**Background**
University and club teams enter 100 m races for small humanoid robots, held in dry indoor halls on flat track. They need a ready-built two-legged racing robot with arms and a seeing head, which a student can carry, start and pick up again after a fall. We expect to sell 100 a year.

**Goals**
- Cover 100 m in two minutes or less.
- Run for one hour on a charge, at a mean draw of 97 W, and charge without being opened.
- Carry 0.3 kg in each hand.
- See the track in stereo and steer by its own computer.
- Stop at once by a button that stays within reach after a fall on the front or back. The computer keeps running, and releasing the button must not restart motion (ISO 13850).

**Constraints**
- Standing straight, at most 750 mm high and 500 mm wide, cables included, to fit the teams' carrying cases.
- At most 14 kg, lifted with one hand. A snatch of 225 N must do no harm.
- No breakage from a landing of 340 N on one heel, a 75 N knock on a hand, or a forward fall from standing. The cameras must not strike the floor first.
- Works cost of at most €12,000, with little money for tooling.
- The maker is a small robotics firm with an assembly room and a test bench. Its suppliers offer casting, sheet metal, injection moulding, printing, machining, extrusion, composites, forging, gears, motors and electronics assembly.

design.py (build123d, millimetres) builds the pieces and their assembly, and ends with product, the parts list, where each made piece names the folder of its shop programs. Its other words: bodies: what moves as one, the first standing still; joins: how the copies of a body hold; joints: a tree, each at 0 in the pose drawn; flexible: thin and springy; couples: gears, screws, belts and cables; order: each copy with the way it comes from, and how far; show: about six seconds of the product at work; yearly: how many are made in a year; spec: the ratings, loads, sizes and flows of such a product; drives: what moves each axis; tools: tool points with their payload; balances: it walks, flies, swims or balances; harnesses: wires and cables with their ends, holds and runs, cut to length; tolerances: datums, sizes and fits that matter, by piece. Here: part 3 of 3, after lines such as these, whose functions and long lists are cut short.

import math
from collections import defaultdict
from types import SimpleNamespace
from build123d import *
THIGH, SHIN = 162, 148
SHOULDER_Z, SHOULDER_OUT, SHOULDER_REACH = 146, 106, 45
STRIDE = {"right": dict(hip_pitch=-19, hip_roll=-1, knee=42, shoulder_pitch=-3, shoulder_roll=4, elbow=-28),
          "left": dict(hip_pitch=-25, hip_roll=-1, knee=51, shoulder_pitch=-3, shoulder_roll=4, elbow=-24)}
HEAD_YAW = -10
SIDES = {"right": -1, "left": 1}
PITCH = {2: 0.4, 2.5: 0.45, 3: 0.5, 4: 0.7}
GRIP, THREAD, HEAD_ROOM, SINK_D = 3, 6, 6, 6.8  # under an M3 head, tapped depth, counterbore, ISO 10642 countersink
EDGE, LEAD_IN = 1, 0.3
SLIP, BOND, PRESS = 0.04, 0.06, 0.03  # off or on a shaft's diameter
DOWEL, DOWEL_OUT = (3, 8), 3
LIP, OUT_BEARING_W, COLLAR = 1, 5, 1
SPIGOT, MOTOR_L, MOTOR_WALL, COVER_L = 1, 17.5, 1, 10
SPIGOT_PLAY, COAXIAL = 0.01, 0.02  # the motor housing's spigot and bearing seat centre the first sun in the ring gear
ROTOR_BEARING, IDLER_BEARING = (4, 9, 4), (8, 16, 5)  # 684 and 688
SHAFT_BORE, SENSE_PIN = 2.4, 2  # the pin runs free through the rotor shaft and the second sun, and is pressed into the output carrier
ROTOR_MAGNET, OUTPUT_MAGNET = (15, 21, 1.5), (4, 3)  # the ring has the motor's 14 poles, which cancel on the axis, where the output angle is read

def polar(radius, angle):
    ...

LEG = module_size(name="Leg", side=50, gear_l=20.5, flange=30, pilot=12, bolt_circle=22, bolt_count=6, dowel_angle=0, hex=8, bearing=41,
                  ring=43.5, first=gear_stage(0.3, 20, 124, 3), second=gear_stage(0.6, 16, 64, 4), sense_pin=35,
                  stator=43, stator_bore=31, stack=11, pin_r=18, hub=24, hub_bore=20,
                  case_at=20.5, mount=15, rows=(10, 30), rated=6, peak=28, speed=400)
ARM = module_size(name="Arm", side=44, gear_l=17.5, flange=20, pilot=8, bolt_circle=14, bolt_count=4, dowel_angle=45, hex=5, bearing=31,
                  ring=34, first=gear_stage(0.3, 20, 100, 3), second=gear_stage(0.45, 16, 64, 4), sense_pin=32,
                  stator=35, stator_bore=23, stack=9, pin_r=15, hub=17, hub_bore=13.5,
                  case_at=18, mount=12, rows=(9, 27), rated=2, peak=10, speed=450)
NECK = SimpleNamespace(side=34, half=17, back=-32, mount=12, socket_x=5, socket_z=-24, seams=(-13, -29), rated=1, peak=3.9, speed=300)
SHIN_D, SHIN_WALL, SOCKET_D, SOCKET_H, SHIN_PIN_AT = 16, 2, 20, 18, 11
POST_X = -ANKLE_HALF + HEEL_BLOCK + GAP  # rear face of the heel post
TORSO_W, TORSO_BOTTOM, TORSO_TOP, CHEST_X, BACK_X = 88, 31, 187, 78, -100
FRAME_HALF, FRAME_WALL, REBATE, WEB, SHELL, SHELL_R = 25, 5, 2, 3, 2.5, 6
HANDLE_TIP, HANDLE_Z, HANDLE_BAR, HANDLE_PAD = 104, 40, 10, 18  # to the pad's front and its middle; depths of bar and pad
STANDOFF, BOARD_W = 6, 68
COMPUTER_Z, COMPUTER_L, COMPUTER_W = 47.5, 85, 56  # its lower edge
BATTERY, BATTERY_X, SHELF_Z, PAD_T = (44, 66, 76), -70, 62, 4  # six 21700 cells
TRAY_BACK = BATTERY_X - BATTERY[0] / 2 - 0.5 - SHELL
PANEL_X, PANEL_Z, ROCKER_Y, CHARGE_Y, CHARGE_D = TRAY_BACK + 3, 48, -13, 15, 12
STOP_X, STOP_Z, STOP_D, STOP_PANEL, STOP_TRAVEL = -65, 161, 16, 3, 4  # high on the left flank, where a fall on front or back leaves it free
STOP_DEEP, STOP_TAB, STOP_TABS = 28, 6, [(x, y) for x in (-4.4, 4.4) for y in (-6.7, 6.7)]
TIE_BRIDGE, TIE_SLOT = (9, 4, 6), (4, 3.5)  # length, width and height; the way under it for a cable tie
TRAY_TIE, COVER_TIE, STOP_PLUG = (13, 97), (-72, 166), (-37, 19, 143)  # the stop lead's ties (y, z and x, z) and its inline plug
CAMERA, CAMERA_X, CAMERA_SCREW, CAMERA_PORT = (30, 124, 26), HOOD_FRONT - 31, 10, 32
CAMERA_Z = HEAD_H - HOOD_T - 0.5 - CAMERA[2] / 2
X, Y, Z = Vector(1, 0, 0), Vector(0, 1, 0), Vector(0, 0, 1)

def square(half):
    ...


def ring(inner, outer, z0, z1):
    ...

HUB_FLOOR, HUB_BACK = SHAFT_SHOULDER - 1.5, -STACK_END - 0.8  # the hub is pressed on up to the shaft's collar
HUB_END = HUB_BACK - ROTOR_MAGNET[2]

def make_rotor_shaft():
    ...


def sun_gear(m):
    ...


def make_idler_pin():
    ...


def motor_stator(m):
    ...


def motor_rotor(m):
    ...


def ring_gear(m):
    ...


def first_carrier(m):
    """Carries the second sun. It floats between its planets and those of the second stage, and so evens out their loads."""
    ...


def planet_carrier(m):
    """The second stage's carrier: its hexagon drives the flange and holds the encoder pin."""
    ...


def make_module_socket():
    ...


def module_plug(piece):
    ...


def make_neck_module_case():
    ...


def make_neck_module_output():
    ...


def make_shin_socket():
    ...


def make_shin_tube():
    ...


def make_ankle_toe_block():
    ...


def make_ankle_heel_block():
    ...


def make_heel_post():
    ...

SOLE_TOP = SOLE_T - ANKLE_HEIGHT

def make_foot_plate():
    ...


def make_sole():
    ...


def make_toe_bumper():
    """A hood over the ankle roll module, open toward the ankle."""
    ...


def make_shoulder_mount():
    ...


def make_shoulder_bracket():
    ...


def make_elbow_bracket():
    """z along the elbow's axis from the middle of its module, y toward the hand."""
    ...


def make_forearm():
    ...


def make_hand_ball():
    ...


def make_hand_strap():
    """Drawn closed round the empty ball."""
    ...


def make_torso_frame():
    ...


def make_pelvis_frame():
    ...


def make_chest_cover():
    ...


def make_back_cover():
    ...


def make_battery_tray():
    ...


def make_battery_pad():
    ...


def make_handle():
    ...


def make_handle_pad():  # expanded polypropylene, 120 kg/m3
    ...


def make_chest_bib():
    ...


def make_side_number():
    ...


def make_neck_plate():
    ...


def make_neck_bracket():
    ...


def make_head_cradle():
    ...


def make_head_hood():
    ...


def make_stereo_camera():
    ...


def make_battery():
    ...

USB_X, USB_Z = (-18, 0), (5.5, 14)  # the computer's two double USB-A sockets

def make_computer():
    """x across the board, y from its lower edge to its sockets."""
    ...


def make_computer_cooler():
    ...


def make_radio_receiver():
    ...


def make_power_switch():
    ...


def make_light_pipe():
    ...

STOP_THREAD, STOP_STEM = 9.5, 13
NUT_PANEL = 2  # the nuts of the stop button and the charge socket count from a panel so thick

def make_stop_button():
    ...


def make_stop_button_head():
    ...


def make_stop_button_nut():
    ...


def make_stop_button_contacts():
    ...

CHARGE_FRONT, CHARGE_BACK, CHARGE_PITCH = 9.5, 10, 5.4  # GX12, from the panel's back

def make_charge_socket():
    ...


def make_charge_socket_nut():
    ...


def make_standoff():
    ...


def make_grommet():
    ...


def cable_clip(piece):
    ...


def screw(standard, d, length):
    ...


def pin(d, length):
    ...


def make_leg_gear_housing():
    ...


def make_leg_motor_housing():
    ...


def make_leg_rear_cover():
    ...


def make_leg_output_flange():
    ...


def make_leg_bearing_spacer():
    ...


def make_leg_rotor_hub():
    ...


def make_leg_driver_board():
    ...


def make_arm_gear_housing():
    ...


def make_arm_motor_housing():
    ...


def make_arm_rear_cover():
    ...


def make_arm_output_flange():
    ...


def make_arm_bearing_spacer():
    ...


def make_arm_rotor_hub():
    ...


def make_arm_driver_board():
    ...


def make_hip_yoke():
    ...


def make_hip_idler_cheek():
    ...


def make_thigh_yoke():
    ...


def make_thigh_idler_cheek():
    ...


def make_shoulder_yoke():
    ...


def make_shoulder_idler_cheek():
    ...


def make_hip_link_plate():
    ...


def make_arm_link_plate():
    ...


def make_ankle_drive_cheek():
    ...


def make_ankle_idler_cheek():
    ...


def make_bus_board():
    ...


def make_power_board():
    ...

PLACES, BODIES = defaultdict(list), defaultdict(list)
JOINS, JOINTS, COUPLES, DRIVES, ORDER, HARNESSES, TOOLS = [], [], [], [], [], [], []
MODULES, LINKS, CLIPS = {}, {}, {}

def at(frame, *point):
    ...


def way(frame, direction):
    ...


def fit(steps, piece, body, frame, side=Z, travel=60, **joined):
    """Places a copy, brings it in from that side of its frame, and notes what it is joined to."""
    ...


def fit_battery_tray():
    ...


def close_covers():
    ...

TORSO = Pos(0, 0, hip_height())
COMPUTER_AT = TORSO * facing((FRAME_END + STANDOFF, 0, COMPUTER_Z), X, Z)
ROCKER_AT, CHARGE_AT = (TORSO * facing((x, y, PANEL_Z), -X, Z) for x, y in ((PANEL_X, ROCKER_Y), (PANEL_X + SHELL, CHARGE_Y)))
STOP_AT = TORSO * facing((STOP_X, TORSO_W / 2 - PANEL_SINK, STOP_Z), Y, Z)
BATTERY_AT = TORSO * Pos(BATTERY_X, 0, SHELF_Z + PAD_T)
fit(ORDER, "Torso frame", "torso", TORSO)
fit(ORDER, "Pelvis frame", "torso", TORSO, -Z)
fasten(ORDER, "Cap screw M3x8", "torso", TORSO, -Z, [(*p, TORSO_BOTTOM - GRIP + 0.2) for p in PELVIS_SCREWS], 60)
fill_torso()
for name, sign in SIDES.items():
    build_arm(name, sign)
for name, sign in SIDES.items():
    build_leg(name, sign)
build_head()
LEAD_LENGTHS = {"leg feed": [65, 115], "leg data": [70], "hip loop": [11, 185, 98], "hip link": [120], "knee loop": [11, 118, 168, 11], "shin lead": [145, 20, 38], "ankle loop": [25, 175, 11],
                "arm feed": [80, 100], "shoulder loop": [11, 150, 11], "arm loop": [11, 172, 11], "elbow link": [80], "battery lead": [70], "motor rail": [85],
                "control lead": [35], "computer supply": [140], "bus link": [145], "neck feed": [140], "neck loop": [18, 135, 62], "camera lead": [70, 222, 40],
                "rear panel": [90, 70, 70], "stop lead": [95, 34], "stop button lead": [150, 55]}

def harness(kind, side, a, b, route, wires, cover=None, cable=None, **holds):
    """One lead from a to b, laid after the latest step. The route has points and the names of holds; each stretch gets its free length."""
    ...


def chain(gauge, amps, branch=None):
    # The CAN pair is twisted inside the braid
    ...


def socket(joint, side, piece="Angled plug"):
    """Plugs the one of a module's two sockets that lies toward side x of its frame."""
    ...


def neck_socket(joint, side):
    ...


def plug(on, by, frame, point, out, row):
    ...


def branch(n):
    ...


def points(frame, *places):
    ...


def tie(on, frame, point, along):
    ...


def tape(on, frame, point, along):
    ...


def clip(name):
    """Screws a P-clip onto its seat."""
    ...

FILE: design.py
def wire_leg(side, s, n):
    hip, thigh, shin, foot = (LINKS[f"{side} {link}"] for link in ("hip", "thigh", "shin", "foot"))
    pitch, roll, yaw, knee, ankle, toe = (f"{side} {joint}" for joint in ("hip pitch", "hip roll", "thigh yaw", "knee", "ankle pitch", "ankle roll"))
    feed = harness("leg feed", side, branch(n), socket(pitch, s, "Straight plug"), [*points(TORSO, (-22, 13 * s, 62), (-35, 11 * s, 50)), "t", *points(TORSO, (25, 10 * s, 43), (52, 8 * s, 26))],
                   chain(18, 15, n), "braid", t=clip(f"{side} feed"))
    feed["ends"]["data"] = branch(n + 5)  # on the bus board the CAN pair has a plug of its own
    feed["runs"].append({"via": ["data", *LEAD_LENGTHS["leg data"], *points(TORSO, (-20, 8 * s, 59), (-32, 9 * s, 49)), "t"], "cover": "twisted"})
    for k, wire in enumerate(feed["wires"][2:], 1):
        wire[1] = f"data.{k}"
    harness("hip loop", side, socket(pitch, -s), socket(roll, s), ["t", *points(TORSO, (55, 45 * s, -10), (75, 85 * s, -5)), *points(hip, (45, 30 * s, -8)), "u", *points(hip, (-10, 32 * s, 12), (-8, 12 * s, 30))],
            chain(18, 12.5), "braid", t=clip(f"{side} pelvis"), u=clip(f"{side} hip"))
    harness("hip link", side, socket(roll, -s, "Straight plug"), socket(yaw, s, "Straight plug"), points(hip, (33, 16 * s, 46), (47, 18 * s, 20), (48, 12 * s, -18)), chain(18, 10), "braid")
    harness("knee loop", side, socket(yaw, -s), socket(knee, -s), ["t", *points(hip, (33, -24 * s, -62), (12, -40 * s, -62), (-8, -38 * s, -74)), "u", *points(thigh, (50, -26 * s, -8), (70, 0, -24), (50, 16 * s, -52)), "v"],
            chain(18, 7.5), "braid", t=clip(yaw), u=clip(f"{side} thigh"), v=clip(knee))
    beside = SHIN_D / 2 + 2.8
    harness("shin lead", side, socket(knee, s, "Straight plug"), socket(ankle, s, "Straight plug"), [*points(shin, (-19, -14 * s, 45), (-31, -12 * s, 22), (-27, -12 * s, -28)), "t", "u"], chain(18, 5), "braid",
            **{hold: tie(f"Shin tube-{n}", shin, (*polar(beside, -120 * s), z - SHIN / 2), -Z) for hold, z in (("t", 14), ("u", -6))})
    harness("ankle loop", side, socket(ankle, -s, "Straight plug"), socket(toe, s), ["t", *points(shin, (20, -22 * s, 70 - SHIN)), *points(foot, (36, -28 * s, 52), (54, -15 * s, 35)), "u"], chain(18, 2.5), "braid",
            t=tie(f"Shin tube-{n}", shin, (*polar(beside, -70 * s), 54 - SHIN), Z), u=clip(f"{side} foot"))


def wire_arm(side, s, n):
    shoulder, upper = LINKS[f"{side} shoulder"], LINKS[f"{side} upper arm"]
    pitch, roll, yaw, elbow = (f"{side} {joint}" for joint in ("shoulder pitch", "shoulder roll", "arm yaw", "elbow"))
    harness("arm feed", side, branch(n), socket(pitch, -s, "Straight plug"),
            [*points(TORSO, (-15, 20 * s, 87), (-3, 30 * s, 98), (0, 42 * s, 98), (0, 49 * s, 108)), "t", *points(TORSO, (0, 53 * s, 150), (3, 54 * s, 188))],
            chain(20, 4, n), "braid", t=tape("Torso frame-1", TORSO, (0, s * (TORSO_W / 2 + 2.4), SHOULDER_Z - 28), Z))
    harness("shoulder loop", side, socket(pitch, s), socket(roll, -s), ["t", *points(TORSO, (-4, 98 * s, 195), (12, 120 * s, 218), (24, 140 * s, 195)), "u"], chain(20, 3), "braid",
            t=clip(pitch), u=clip(f"{side} inner shoulder"))
    harness("arm loop", side, socket(roll, s), socket(yaw, -s), ["t", *points(shoulder, (14, 20 * s, 40), (6, 50 * s, 15), (-4, 44 * s, -40)), "u"], chain(20, 2), "braid",
            t=clip(f"{side} outer shoulder"), u=clip(yaw))
    harness("elbow link", side, socket(yaw, s, "Straight plug"), socket(elbow, -s, "Straight plug"), points(upper, (18, 45 * s, -44), (42, 36 * s, -58)), chain(20, 1), "braid")


def wire_torso():
    power, bus = ({"board": f"{name} board-1"} for name in ("Power", "Bus"))
    usb = [["VBUS", "1", "1", "red", 0.01], ["DM", "2", "2", "white", 0.02], ["DP", "3", "3", "green", 0.02], ["GND", "4", "4", "black", 0.05]]
    ports = [plug("Computer-1", "USB-A", COMPUTER_AT, (x, COMPUTER_L, USB_Z[1]), Y, X) for x in USB_X]
    neck, head = LINKS["neck"], LINKS["head"]
    harness("motor rail", "", power | {"ref": "J2", "keyed": "the outlet is female, the inlet male"}, bus | {"ref": "J1"}, points(TORSO, (-26, -16, 120), (-38, -16, 106), (-26, -16, 91)), [("GND", "AWG12 silicone black", 30), ("VM", "AWG12 silicone red", 30)])
    harness("control lead", "", power | {"ref": "J3"}, bus | {"ref": "J2"}, points(TORSO, (-4, 17, 108)),
            [(net, f"AWG26 silicone {colour}", 0.3) for net, colour in (("+5V", "red"), ("GND", "black"), ("MOTORS", "yellow"), ("VSENSE", "white"), ("RUN", "blue"))])
    harness("computer supply", "", power | {"ref": "J5"}, plug("Computer-1", "JST XH 2", COMPUTER_AT, (0, 60, 8.6), Z, X), points(TORSO, (-2, 17, 165), (25, 15, 172), (54, 16, 150), (56, 6, 116)),
            [("+12V", "AWG22 silicone red", 1.3), ("GND", "AWG22 silicone black", 1.3)], "twisted")
    harness("bus link", "", ports[0], bus | {"ref": "J3"}, points(TORSO, (25, -12, 172), (-6, -2, 160), (-8, 0, 115)), [], cable={"kind": "USB cable", "d": 2.6, "cores": usb})
    harness("neck feed", "", branch(5), neck_socket("head yaw", 1), points(TORSO, (-22, 2, 100), (-34, 4, 150), (-40, 5, 185)), chain(22, 0.5, 5), "braid")
    harness("neck loop", "", neck_socket("head yaw", -1), neck_socket("head pitch", -1), ["t", *points(TORSO, (-68, 5, 222), (-50, 24, 252)), "u", *points(neck, (22, 23, 36), (32, 16, 35))],
            chain(22, 0.3), "black spiral", t=clip("neck plate"), u=clip("neck"))
    harness("camera lead", "", ports[1], plug("Stereo camera-1", "USB-C", head, (CAMERA_X, CAMERA_PORT, CAMERA_Z), -X, Y),
            [*points(TORSO, (25, 5, 173)), "t", *points(TORSO, (-42, 10, 188), (-72, 36, 232), (-55, 38, 284)), "u"], [], "black spiral", {"kind": "USB robot cable", "d": 3, "amps": 0.4},
            t=clip("top wall"), u=clip("cradle"))

def wire_supply():
    power = {"board": "Power board-1"}
    rocker = plug("Power switch-1", "spade 4.8", ROCKER_AT, (0, 0, -17), -Z, X) | {"pitch": 7}
    charge = plug("Charge socket-1", "solder", CHARGE_AT, (0, 0, -CHARGE_BACK), -Z, X) | {"pitch": CHARGE_PITCH}
    trunk, to_rocker, to_charge = LEAD_LENGTHS["rear panel"]
    HARNESSES.append({"name": "Rear panel", "after": "@tray", "ends": {"board": power | {"ref": "J4"}, "on": rocker, "charge": charge},
                      "holds": {"y": tape("Battery tray-1", TORSO, (2 * BATTERY_X - TRAY_BACK + 2, 24, SHELF_Z + 20), -Z)},
                      "runs": [["board", trunk, at(TORSO, -25, 25, 125), "y"], ["y", to_rocker, at(TORSO, -44, 0, 54), "on"], ["y", to_charge, at(TORSO, -50, 20, 50), "charge"]],
                      "wires": [["VLOGIC", "board.1", "on.1", "AWG22 silicone red", 1], ["VON", "board.2", "on.2", "AWG22 silicone orange", 1],
                                ["CHARGE", "board.3", "charge.1", "AWG22 silicone yellow", 2], ["GND", "board.4", "charge.2", "AWG22 silicone black", 2]]})
    contacts = [(net, f"AWG26 silicone {colour}", 0.01) for net, colour in (("STOP1", "yellow"), ("STOP2", "blue"), ("+3V3", "red"), ("RUN", "white"))]
    inline, tied = {"by": "JST SM 4", "at": at(TORSO, *STOP_PLUG), "row": way(TORSO, Y)}, TIE_BRIDGE[2] + 1.8
    harness("stop lead", "", power | {"ref": "J6"}, inline | {"out": way(TORSO, -Z), "mates": "Stop button lead.a"}, [*points(TORSO, (-14, 11, 115), (-22, 12, 90), (-31, 13, 82)), "t"],
            contacts, "braid", t=tie("Battery tray-1", TORSO, (2 * BATTERY_X - TRAY_BACK + tied, *TRAY_TIE), Z))
    battery = fit(ORDER, "Battery", "torso", BATTERY_AT, travel=90, snap="Battery tray-1")
    harness("battery lead", "", plug(battery, "lead", BATTERY_AT, (12, -20, BATTERY[2]), Z, Y), power | {"ref": "J1"}, points(TORSO, (-42, -20, 160)),
            [("GND", "AWG12 silicone black", 30), ("VBAT", "AWG12 silicone red", 30)])
    tips = -STOP_DEEP - STOP_TAB
    stop = plug("Stop button contacts-1", "solder", STOP_AT, (0, 0, tips), -Z, X) | {"pins": {str(k): at(STOP_AT, *p, tips) for k, p in enumerate(STOP_TABS, 1)}}
    harness("stop button lead", "", inline | {"out": way(TORSO, Z), "mates": "Stop lead.b"}, stop,
            [*points(TORSO, (-48, 20, 177), (-80, 12, 178), (-78, -10, 178), (-52, -22, 176)), "t", at(TORSO, -82, -20, 163)],
            contacts, "braid", t=tie("Back cover-1", TORSO, (COVER_TIE[0], SHELL + tied - TORSO_W / 2, COVER_TIE[1]), -X))["after"] = stop["on"]


for number, (name, sign) in enumerate(SIDES.items(), 1):
    wire_leg(name, sign, number)
    wire_arm(name, sign, number + 2)
wire_torso()
fit_battery_tray()
wire_supply()
close_covers()


# ================================================================ the robot
def copies(piece, shape):
    return [frame * shape for frame in PLACES[piece]]


def made(material, finish, *names):
    return {n: {"folder": n.lower().replace(" ", "_"), "material": material, "finish": finish} for n in names}


def motor_housing_tolerances(m):
    spigot = {"at": [(m.ring - SPIGOT_PLAY) / 2, 0, m.split + (SPIGOT - LEAD_IN) / 2], "size": "h7"}
    bearing_seat = {"at": [ROTOR_BEARING[1] / 2, 0, m.split - ROTOR_BEARING[2]], "size": "H7", "position": COAXIAL}
    return {"features": [spigot, bearing_seat]}


def unit(bought, *parts):
    return {n: {"bought": bought, "material": material, "finish": finish, "grams": grams} for n, material, finish, grams in parts}


def module_units(m, motor, reducer, stator, rotor, gear, carrier, first, outer, inner):
    """The bought parts of a module, with their grams."""
    n = m.name
    return {**unit(f"frameless torque motor {m.stator} x {m.stack}, bore {m.hub}, 14 poles, 24 V, {motor}, keyed, with thermistor and solder pins", (f"{n} stator", "laminated silicon steel, wound with copper", "copper", stator),
                   (f"{n} rotor", "steel ring with neodymium magnets", "nickel", rotor)),
            **unit(f"two-stage planetary reducer set {m.ratio:g}:1, {reducer}, modules {m.first.tooth} and {m.second.tooth}, case-hardened, nitrided ring {m.ring}",
                   (f"{n} ring gear", "hardened steel", "blackened steel", gear), (f"{n} planet carrier", "hardened steel", "steel", carrier),
                   (f"{n} first carrier", "hardened steel", "steel", first), (f"{n} sun gear", "hardened steel", "steel", 0.4)),
            **unit(f"crossed roller bearing {m.flange} x {m.bearing} x {OUT_BEARING_W}", (f"{n} output bearing outer ring", "bearing steel", "ground steel", outer),
                   (f"{n} output bearing inner ring", "bearing steel", "ground steel", inner))}


def threads(d, points, along, male=False, pitch=None):
    return [{"male": male, "d": d, "pitch": pitch or PITCH[d], "from": list(p), "to": list(Vector(p) + along)} for p in points]


def stride(swing, stance, lifted, look):
    angles = {swing: (-48, 92, 10, -75) if lifted else (-38, 38, 35, -60), stance: (-19, 42, -10, -75) if lifted else (-2, 33, -40, -90)}
    move = {"head yaw": look - HEAD_YAW, "head pitch": 5 if lifted else 0}
    for side, (hip, knee, shoulder, elbow) in angles.items():
        pose = STRIDE[side]
        hip, knee = hip - pose["hip_pitch"], knee - pose["knee"]
        sway = 4 if lifted and side == swing else 0
        s = SIDES[side]
        move |= {f"{side} hip pitch": hip, f"{side} knee": knee, f"{side} ankle pitch": -hip - knee, f"{side} hip roll": sway, f"{side} ankle roll": -s * sway,
                 f"{side} thigh yaw": s * sway, f"{side} shoulder pitch": shoulder - pose["shoulder_pitch"], f"{side} shoulder roll": 12,
                 f"{side} arm yaw": -s * 8, f"{side} elbow": elbow - pose["elbow"]}
    return {"move": move, "seconds": 0.45}


RUN = [stride("left", "right", True, 0), stride("left", "right", False, 5), stride("right", "left", True, 0), stride("right", "left", False, -5)]
STAND = dict.fromkeys(RUN[0]["move"], 0)
CHEER = {**STAND, "head yaw": 60, "head pitch": -20, **{f"{side} {joint}": v for side in STRIDE for joint, v in (("shoulder pitch", -135), ("shoulder roll", 30))}}
HANDLE_BAR_AT = at(TORSO, HANDLE_TIP - HANDLE_PAD - HANDLE_BAR / 2, 0, TORSO_TOP + HANDLE_Z)
SILVER = "aluminium"
SCREWS = {"Cap": "ISO4762", "Button": "ISO7380", "Countersunk": "ISO10642", "Set": "ISO4026", "Tapping": "TAPPING"}
NECK_MODULE = "planetary servo actuator 34 x 34 x 32, 24 V, 3.9 N m, CAN FD"
STOP_BUTTON = "emergency stop button 16 mm, 30 mm head, twist release, 2 NC"
CHARGE_SOCKET = "GX aviation connector, 12 mm panel socket, 2 pins, 125 V, 5 A"
COMPUTER = "single-board computer 85 x 56, 6 TOPS, 12 V 15 W, with Wi-Fi, heat sink and fan"

if __name__ == "__main__":
    assembly = Compound(children=[
        *copies("Leg gear housing", make_leg_gear_housing()),  # Leg gear housing
        *copies("Leg motor housing", make_leg_motor_housing()),  # Leg motor housing
        *copies("Leg rear cover", make_leg_rear_cover()),  # Leg rear cover
        *copies("Arm gear housing", make_arm_gear_housing()),  # Arm gear housing
        *copies("Arm motor housing", make_arm_motor_housing()),  # Arm motor housing
        *copies("Arm rear cover", make_arm_rear_cover()),  # Arm rear cover
        *copies("Torso frame", make_torso_frame()),  # Torso frame
        *copies("Hip link plate", make_hip_link_plate()),  # Hip link plate
        *copies("Arm link plate", make_arm_link_plate()),  # Arm link plate
        *copies("Shoulder mount", make_shoulder_mount()),  # Shoulder mount
        *copies("Shoulder bracket", make_shoulder_bracket()),  # Shoulder bracket
        *copies("Elbow bracket", make_elbow_bracket()),  # Elbow bracket
        *copies("Forearm", make_forearm()),  # Forearm
        *copies("Neck plate", make_neck_plate()),  # Neck plate
        *copies("Neck bracket", make_neck_bracket()),  # Neck bracket
        *copies("Head cradle", make_head_cradle()),  # Head cradle
        *copies("Pelvis frame", make_pelvis_frame()),  # Pelvis frame
        *copies("Hip yoke", make_hip_yoke()),  # Hip yoke
        *copies("Hip idler cheek", make_hip_idler_cheek()),  # Hip idler cheek
        *copies("Thigh yoke", make_thigh_yoke()),  # Thigh yoke
        *copies("Thigh idler cheek", make_thigh_idler_cheek()),  # Thigh idler cheek
        *copies("Shoulder yoke", make_shoulder_yoke()),  # Shoulder yoke
        *copies("Shoulder idler cheek", make_shoulder_idler_cheek()),  # Shoulder idler cheek
        *copies("Ankle drive cheek", make_ankle_drive_cheek()),  # Ankle drive cheek
        *copies("Ankle idler cheek", make_ankle_idler_cheek()),  # Ankle idler cheek
        *copies("Ankle toe block", make_ankle_toe_block()),  # Ankle toe block
        *copies("Ankle heel block", make_ankle_heel_block()),  # Ankle heel block
        *copies("Heel post", make_heel_post()),  # Heel post
        *copies("Foot plate", make_foot_plate()),  # Foot plate
        *copies("Leg rotor hub", make_leg_rotor_hub()),  # Leg rotor hub
        *copies("Arm rotor hub", make_arm_rotor_hub()),  # Arm rotor hub
        *copies("Shin tube", make_shin_tube()),  # Shin tube
        *copies("Shin socket", make_shin_socket()),  # Shin socket
        *copies("Head hood", make_head_hood()),  # Head hood
        *copies("Leg output flange", make_leg_output_flange()),  # Leg output flange
        *copies("Arm output flange", make_arm_output_flange()),  # Arm output flange
        *copies("Leg bearing spacer", make_leg_bearing_spacer()),  # Leg bearing spacer
        *copies("Arm bearing spacer", make_arm_bearing_spacer()),  # Arm bearing spacer
        *copies("Rotor shaft", make_rotor_shaft()),  # Rotor shaft
        *copies("Idler pin", make_idler_pin()),  # Idler pin
        *copies("Chest cover", make_chest_cover()),  # Chest cover
        *copies("Back cover", make_back_cover()),  # Back cover
        *copies("Battery tray", make_battery_tray()),  # Battery tray
        *copies("Handle", make_handle()),  # Handle
        *copies("Toe bumper", make_toe_bumper()),  # Toe bumper
        *copies("Hand ball", make_hand_ball()),  # Hand ball
        *copies("Sole", make_sole()),  # Sole
        *copies("Battery pad", make_battery_pad()),  # Battery pad
        *copies("Handle pad", make_handle_pad()),  # Handle pad
        *copies("Chest bib", make_chest_bib()),  # Chest bib
        *copies("Side number", make_side_number()),  # Side number
        *copies("Leg driver board", make_leg_driver_board()),  # Leg driver board
        *copies("Arm driver board", make_arm_driver_board()),  # Arm driver board
        *copies("Bus board", make_bus_board()),  # Bus board
        *copies("Power board", make_power_board()),  # Power board
        *copies("Leg stator", motor_stator(LEG)),  # Leg stator
        *copies("Leg rotor", motor_rotor(LEG)),  # Leg rotor
        *copies("Leg ring gear", ring_gear(LEG)),  # Leg ring gear
        *copies("Leg planet carrier", planet_carrier(LEG)),  # Leg planet carrier
        *copies("Leg first carrier", first_carrier(LEG)),  # Leg first carrier
        *copies("Leg sun gear", sun_gear(LEG)),  # Leg sun gear
        *copies("Leg output bearing outer ring", ring(LEG.flange + 5.1, LEG.bearing, 0, OUT_BEARING_W)),  # Leg output bearing outer ring
        *copies("Leg output bearing inner ring", ring(LEG.flange, LEG.flange + 5, 0, OUT_BEARING_W)),  # Leg output bearing inner ring
        *copies("Arm stator", motor_stator(ARM)),  # Arm stator
        *copies("Arm rotor", motor_rotor(ARM)),  # Arm rotor
        *copies("Arm ring gear", ring_gear(ARM)),  # Arm ring gear
        *copies("Arm planet carrier", planet_carrier(ARM)),  # Arm planet carrier
        *copies("Arm first carrier", first_carrier(ARM)),  # Arm first carrier
        *copies("Arm sun gear", sun_gear(ARM)),  # Arm sun gear
        *copies("Arm output bearing outer ring", ring(ARM.flange + 5.1, ARM.bearing, 0, OUT_BEARING_W)),  # Arm output bearing outer ring
        *copies("Arm output bearing inner ring", ring(ARM.flange, ARM.flange + 5, 0, OUT_BEARING_W)),  # Arm output bearing inner ring
        *copies("Rotor bearing outer ring", ring(5.7, ROTOR_BEARING[1], 0, ROTOR_BEARING[2])),  # Rotor bearing outer ring
        *copies("Rotor bearing inner ring", ring(ROTOR_BEARING[0], 5.6, 0, ROTOR_BEARING[2])),  # Rotor bearing inner ring
        *copies("Idler bearing outer ring", ring(10.7, IDLER_BEARING[1], 0, IDLER_BEARING[2])),  # Idler bearing outer ring
        *copies("Idler bearing inner ring", ring(IDLER_BEARING[0], 10.6, 0, IDLER_BEARING[2])),  # Idler bearing inner ring
        *copies("Leg encoder pin", pin(SENSE_PIN, LEG.sense_pin)),  # Leg encoder pin
        *copies("Arm encoder pin", pin(SENSE_PIN, ARM.sense_pin)),  # Arm encoder pin
        *copies("Rotor encoder magnet", ring(*ROTOR_MAGNET[:2], HUB_END, HUB_BACK)),  # Rotor encoder magnet
        *copies("Output encoder magnet", ring(SENSE_PIN + SLIP, OUTPUT_MAGNET[0], HUB_END, HUB_END + OUTPUT_MAGNET[1])),  # Output encoder magnet
        *copies("Module socket", make_module_socket()),  # Module socket
        *copies("Straight plug", module_plug("Straight plug")),  # Straight plug
        *copies("Angled plug", module_plug("Angled plug")),  # Angled plug
        *copies("Dowel", pin(*DOWEL)),  # Dowel
        *copies("Shin pin", ring(1.8, 3, 0, SOCKET_D)),  # Shin pin
        *copies("Insert M3", ring(3, 4, -4, 0)),  # Insert M3
        *copies("Neck module case", make_neck_module_case()),  # Neck module case
        *copies("Neck module output", make_neck_module_output()),  # Neck module output
        *copies("Stereo camera", make_stereo_camera()),  # Stereo camera
        *copies("Battery", make_battery()),  # Battery
        *copies("Computer", make_computer()),  # Computer
        *copies("Computer cooler", make_computer_cooler()),  # Computer cooler
        *copies("Radio receiver", make_radio_receiver()),  # Radio receiver
        *copies("Power switch", make_power_switch()),  # Power switch
        *copies("Stop button", make_stop_button()),  # Stop button
        *copies("Stop button head", make_stop_button_head()),  # Stop button head
        *copies("Stop button nut", make_stop_button_nut()),  # Stop button nut
        *copies("Stop button contacts", make_stop_button_contacts()),  # Stop button contacts
        *copies("Charge socket", make_charge_socket()),  # Charge socket
        *copies("Charge socket nut", make_charge_socket_nut()),  # Charge socket nut
        *copies("Light pipe", make_light_pipe()),  # Light pipe
        *copies("Standoff", make_standoff()),  # Standoff
        *copies("Grommet", make_grommet()),  # Grommet
        *copies("Hand strap", make_hand_strap()),  # Hand strap
        *copies("Cable clip", cable_clip("Cable clip")),  # Cable clip
        *copies("Large cable clip", cable_clip("Large cable clip")),  # Large cable clip
        *copies("Cap screw M2x5", screw("ISO4762", 2, 5)),  # Cap screw M2x5
        *copies("Cap screw M2.5x5", screw("ISO4762", 2.5, 5)),  # Cap screw M2.5x5
        *copies("Cap screw M2.5x30", screw("ISO4762", 2.5, 30)),  # Cap screw M2.5x30
        *copies("Cap screw M3x8", screw("ISO4762", 3, 8)),  # Cap screw M3x8
        *copies("Cap screw M3x10", screw("ISO4762", 3, 10)),  # Cap screw M3x10
        *copies("Cap screw M3x12", screw("ISO4762", 3, 12)),  # Cap screw M3x12
        *copies("Button screw M3x6", screw("ISO7380", 3, 6)),  # Button screw M3x6
        *copies("Button screw M3x8", screw("ISO7380", 3, 8)),  # Button screw M3x8
        *copies("Button screw M3x10", screw("ISO7380", 3, 10)),  # Button screw M3x10
        *copies("Button screw M3x12", screw("ISO7380", 3, 12)),  # Button screw M3x12
        *copies("Button screw M4x12", screw("ISO7380", 4, 12)),  # Button screw M4x12
        *copies("Button screw M4x20", screw("ISO7380", 4, 20)),  # Button screw M4x20
        *copies("Countersunk screw M3x8", screw("ISO10642", 3, 8)),  # Countersunk screw M3x8
        *copies("Countersunk screw M3x10", screw("ISO10642", 3, 10)),  # Countersunk screw M3x10
        *copies("Set screw M3x4", screw("ISO4026", 3, 4)),  # Set screw M3x4
        *copies("Tapping screw 2.9x13", screw("TAPPING", 2.9, 13)),  # Tapping screw 2.9x13
    ])

product = {
    "name": "Small bipedal racing humanoid robot",
    "yearly": 100,
    "pieces": {
        **made("aluminium 6061-T6", SILVER, "Leg gear housing", "Leg motor housing", "Leg rear cover", "Arm gear housing", "Arm motor housing", "Arm rear cover",
               "Torso frame", "Hip link plate", "Arm link plate", "Shoulder mount", "Shoulder bracket", "Neck plate", "Neck bracket",
               "Head cradle"),
        **made("aluminium 7075-T6", SILVER, "Pelvis frame", "Hip yoke", "Hip idler cheek", "Thigh yoke", "Thigh idler cheek", "Shoulder yoke", "Shoulder idler cheek",
               "Ankle drive cheek", "Ankle idler cheek", "Ankle toe block", "Ankle heel block", "Heel post", "Foot plate", "Leg rotor hub", "Arm rotor hub", "Elbow bracket", "Forearm"),
        **made("aluminium 7075-T6", "black", "Shin tube", "Shin socket", "Handle"),
        **made("aluminium 5052-H32", SILVER, "Head hood"),
        **made("alloy steel 42CrMo4", "steel", "Leg output flange", "Arm output flange", "Rotor shaft"),  # bar quenched and tempered as sold
        **made("stainless steel 303", "steel", "Idler pin"),
        **made("stainless steel 304", "steel", "Leg bearing spacer", "Arm bearing spacer"),
        **made("PA12", "black plastic", "Chest cover", "Back cover", "Battery tray", "Toe bumper", "Hand ball"),
        **made("rubber NR", "black rubber", "Sole"),
        **made("foam", "dark grey foam", "Battery pad"),
        **made("PET", "#2c3c88 plastic", "Chest bib"),
        "Side number": {"folder": "side_number", "material": "PET", "finish": "white plastic", "flexible": True},
        **made("FR4", "green", "Leg driver board", "Arm driver board", "Bus board", "Power board"),
        **made("foam", "black foam", "Handle pad"),
        **module_units(LEG, "0.26 N m, 0.92 N m peak", "15 N m, 30 N m repeated peak, 38 N m single shock", 68, 22, 38, 38, 21, 12, 9),
        **module_units(ARM, "0.1 N m, 0.4 N m peak", "5 N m, 10 N m repeated peak, 18 N m single shock", 44, 11, 21, 14, 12, 9, 6),
        **{f"{n} bearing {r} ring": {"bought": f"BEARING {size}"} for n, size in (("Rotor", 684), ("Idler", 688)) for r in ("outer", "inner")},
        **{n: {"bought": f"{SCREWS[n.split()[0]]} {n.split()[-1]}"} for n in PLACES if " screw " in n},
        **{f"{m.name} encoder pin": {"bought": f"ISO2338 {SENSE_PIN}x{m.sense_pin}"} for m in (LEG, ARM)},  # austenitic stainless: it carries no flux
        "Insert M3": {"bought": "INSERT M3x4"},
        "Power switch": {"bought": "SWITCH rocker"},
        **unit("ring magnet 21 x 15 x 1.5, 14 axial poles", ("Rotor encoder magnet", "neodymium", "nickel", 1.9)),
        **unit("diametral ring magnet 4 x 2 x 3", ("Output encoder magnet", "neodymium", "nickel", 0.2)),
        **unit("hardened dowel pin 3 m6 x 8, steel, ISO 8734", ("Dowel", "hardened steel, 60 HRC", "ground steel", 0.44)),
        **unit("XT30 (2+2) right-angle board socket, 15 A, 30 A peak", ("Module socket", "PA6", "#d8c25a plastic", 1.6)),
        **unit("XT30 (2+2) plug with straight hood, 15 A, 30 A peak", ("Straight plug", "PA6", "#d8c25a plastic", 1.8)),
        **unit("XT30 (2+2) plug with angled hood, 15 A, 30 A peak", ("Angled plug", "PA6", "#d8c25a plastic", 1.8)),
        **unit("panel light pipe 3 x 42", ("Light pipe", "PC", "#3040ff plastic", 0.4)),
        **unit("slotted spring pin ISO 8752 3 x 20", ("Shin pin", "spring steel", "blackened steel", 0.7)),
        **unit("lithium-ion battery pack 21.6 V 5 Ah of high-drain cells, 45 A, 70 A for 1 s, with protection board, thermistor and XT60 lead", ("Battery", "cells in shrink sleeve", "blue plastic", 480)),
        **unit("rubber grommet for a 13 mm hole in a 5 mm wall", ("Grommet", "rubber", "black rubber", 0.5)),
        **unit("double-sided hook-and-loop strap 16 x 157, with an eyelet for M3 in its middle", ("Hand strap", "PET", "black plastic", 2)),
        **unit("coated aluminium P-clip for 4.5 mm cable, M3", ("Cable clip", "aluminium", "black", 0.6)),
        **unit("coated aluminium P-clip for 5.5 mm cable, M3", ("Large cable clip", "aluminium", "black", 0.6)),
        **unit("2.4 GHz USB receiver for the remote", ("Radio receiver", "ABS", "black plastic", 2)),
        **unit(COMPUTER, ("Computer", "FR4", "green", 55), ("Computer cooler", "aluminium", "black", 40)),
        "Neck module case": {"bought": NECK_MODULE, "material": "aluminium", "finish": SILVER, "grams": 125, "threads": threads(3, [(*p, NECK.back) for p in square(NECK.mount)], Z * THREAD)},
        "Neck module output": {"bought": NECK_MODULE, "material": "steel", "finish": "blackened steel", "grams": 20, "threads": threads(3, [(*p, 0) for p in ARM.bolts], -Z * THREAD)},
        "Stereo camera": {"bought": "stereo camera 124 x 30 x 26, 63 mm base, USB-C, 5 V 2 W", "material": "aluminium", "finish": "dark grey paint", "grams": 63,
                          "threads": threads(3, [(0, y, 0) for y in (-CAMERA_SCREW, CAMERA_SCREW)], X * THREAD)},
        "Stop button": {"bought": STOP_BUTTON, "material": "PA6", "finish": "yellow plastic", "grams": 5, "threads": threads(STOP_D, [(0, 0, 0)], -Z * STOP_THREAD, True, 1)},
        "Stop button nut": {"bought": STOP_BUTTON, "material": "PA6", "finish": "grey plastic", "grams": 1.5, "threads": threads(STOP_D, [(0, 0, -NUT_PANEL)], -Z * 4, pitch=1)},
        **unit(STOP_BUTTON, ("Stop button head", "PA6", "red plastic", 6), ("Stop button contacts", "PA6", "grey plastic", 5)),
        "Charge socket": {"bought": CHARGE_SOCKET, "material": "zinc", "finish": "nickel", "grams": 6, "threads": threads(CHARGE_D, [(0, 0, 0)], Z * CHARGE_FRONT, True, 1)},
        "Charge socket nut": {"bought": CHARGE_SOCKET, "material": "brass", "finish": "nickel", "grams": 1, "threads": threads(CHARGE_D, [(0, 0, NUT_PANEL)], Z * 2, pitch=1)},
        "Standoff": {"bought": "male-female hexagon standoff M2.5 x 6 + 3", "material": "brass", "finish": "brass", "grams": 1,
                     "threads": threads(2.5, [(0, 0, 0)], -Z * WEB, True) + threads(2.5, [(0, 0, STANDOFF)], Z * (1 - STANDOFF))},
    },
    "tolerances": {f"{m.name} motor housing": motor_housing_tolerances(m) for m in (LEG, ARM)},
    "bodies": BODIES,
    "joins": JOINS,
    "joints": JOINTS,
    "couples": COUPLES,
    "drives": DRIVES,
    "tools": TOOLS,
    "balances": True,
    "harnesses": HARNESSES,
    "order": ORDER,
    "show": [*RUN, *RUN, {"move": CHEER, "seconds": 1.1}, {"move": {"head yaw": -40}, "seconds": 0.7}, {"move": STAND, "seconds": 1}],
    "spec": {"grams": 11000, "volts": 21.6, "watts": 97, "run_hours": 1,  # the mass is an estimate: 10 to 12 kg
             "loads": [{"on": "Handle-1", "newtons": 225, "way": [0, 0, 1], "at": HANDLE_BAR_AT},  # snatched up: twice its weight
                       {"on": "Handle-1", "newtons": 3000, "way": [-1, 0, 0], "at": HANDLE_BAR_AT},  # a forward fall
                       {"on": "Foot plate-1", "newtons": 340, "way": [0, 0, 1], "at": at(LINKS["right foot"], POST_X, 0, SOLE_TOP)},  # landing: three times its weight
                       {"on": "Hand ball-1", "newtons": 75, "way": [-1, 0, 0], "at": TOOLS[0]["at"]}]},  # a knock: under a steady push the shoulder yields at 45 N
}
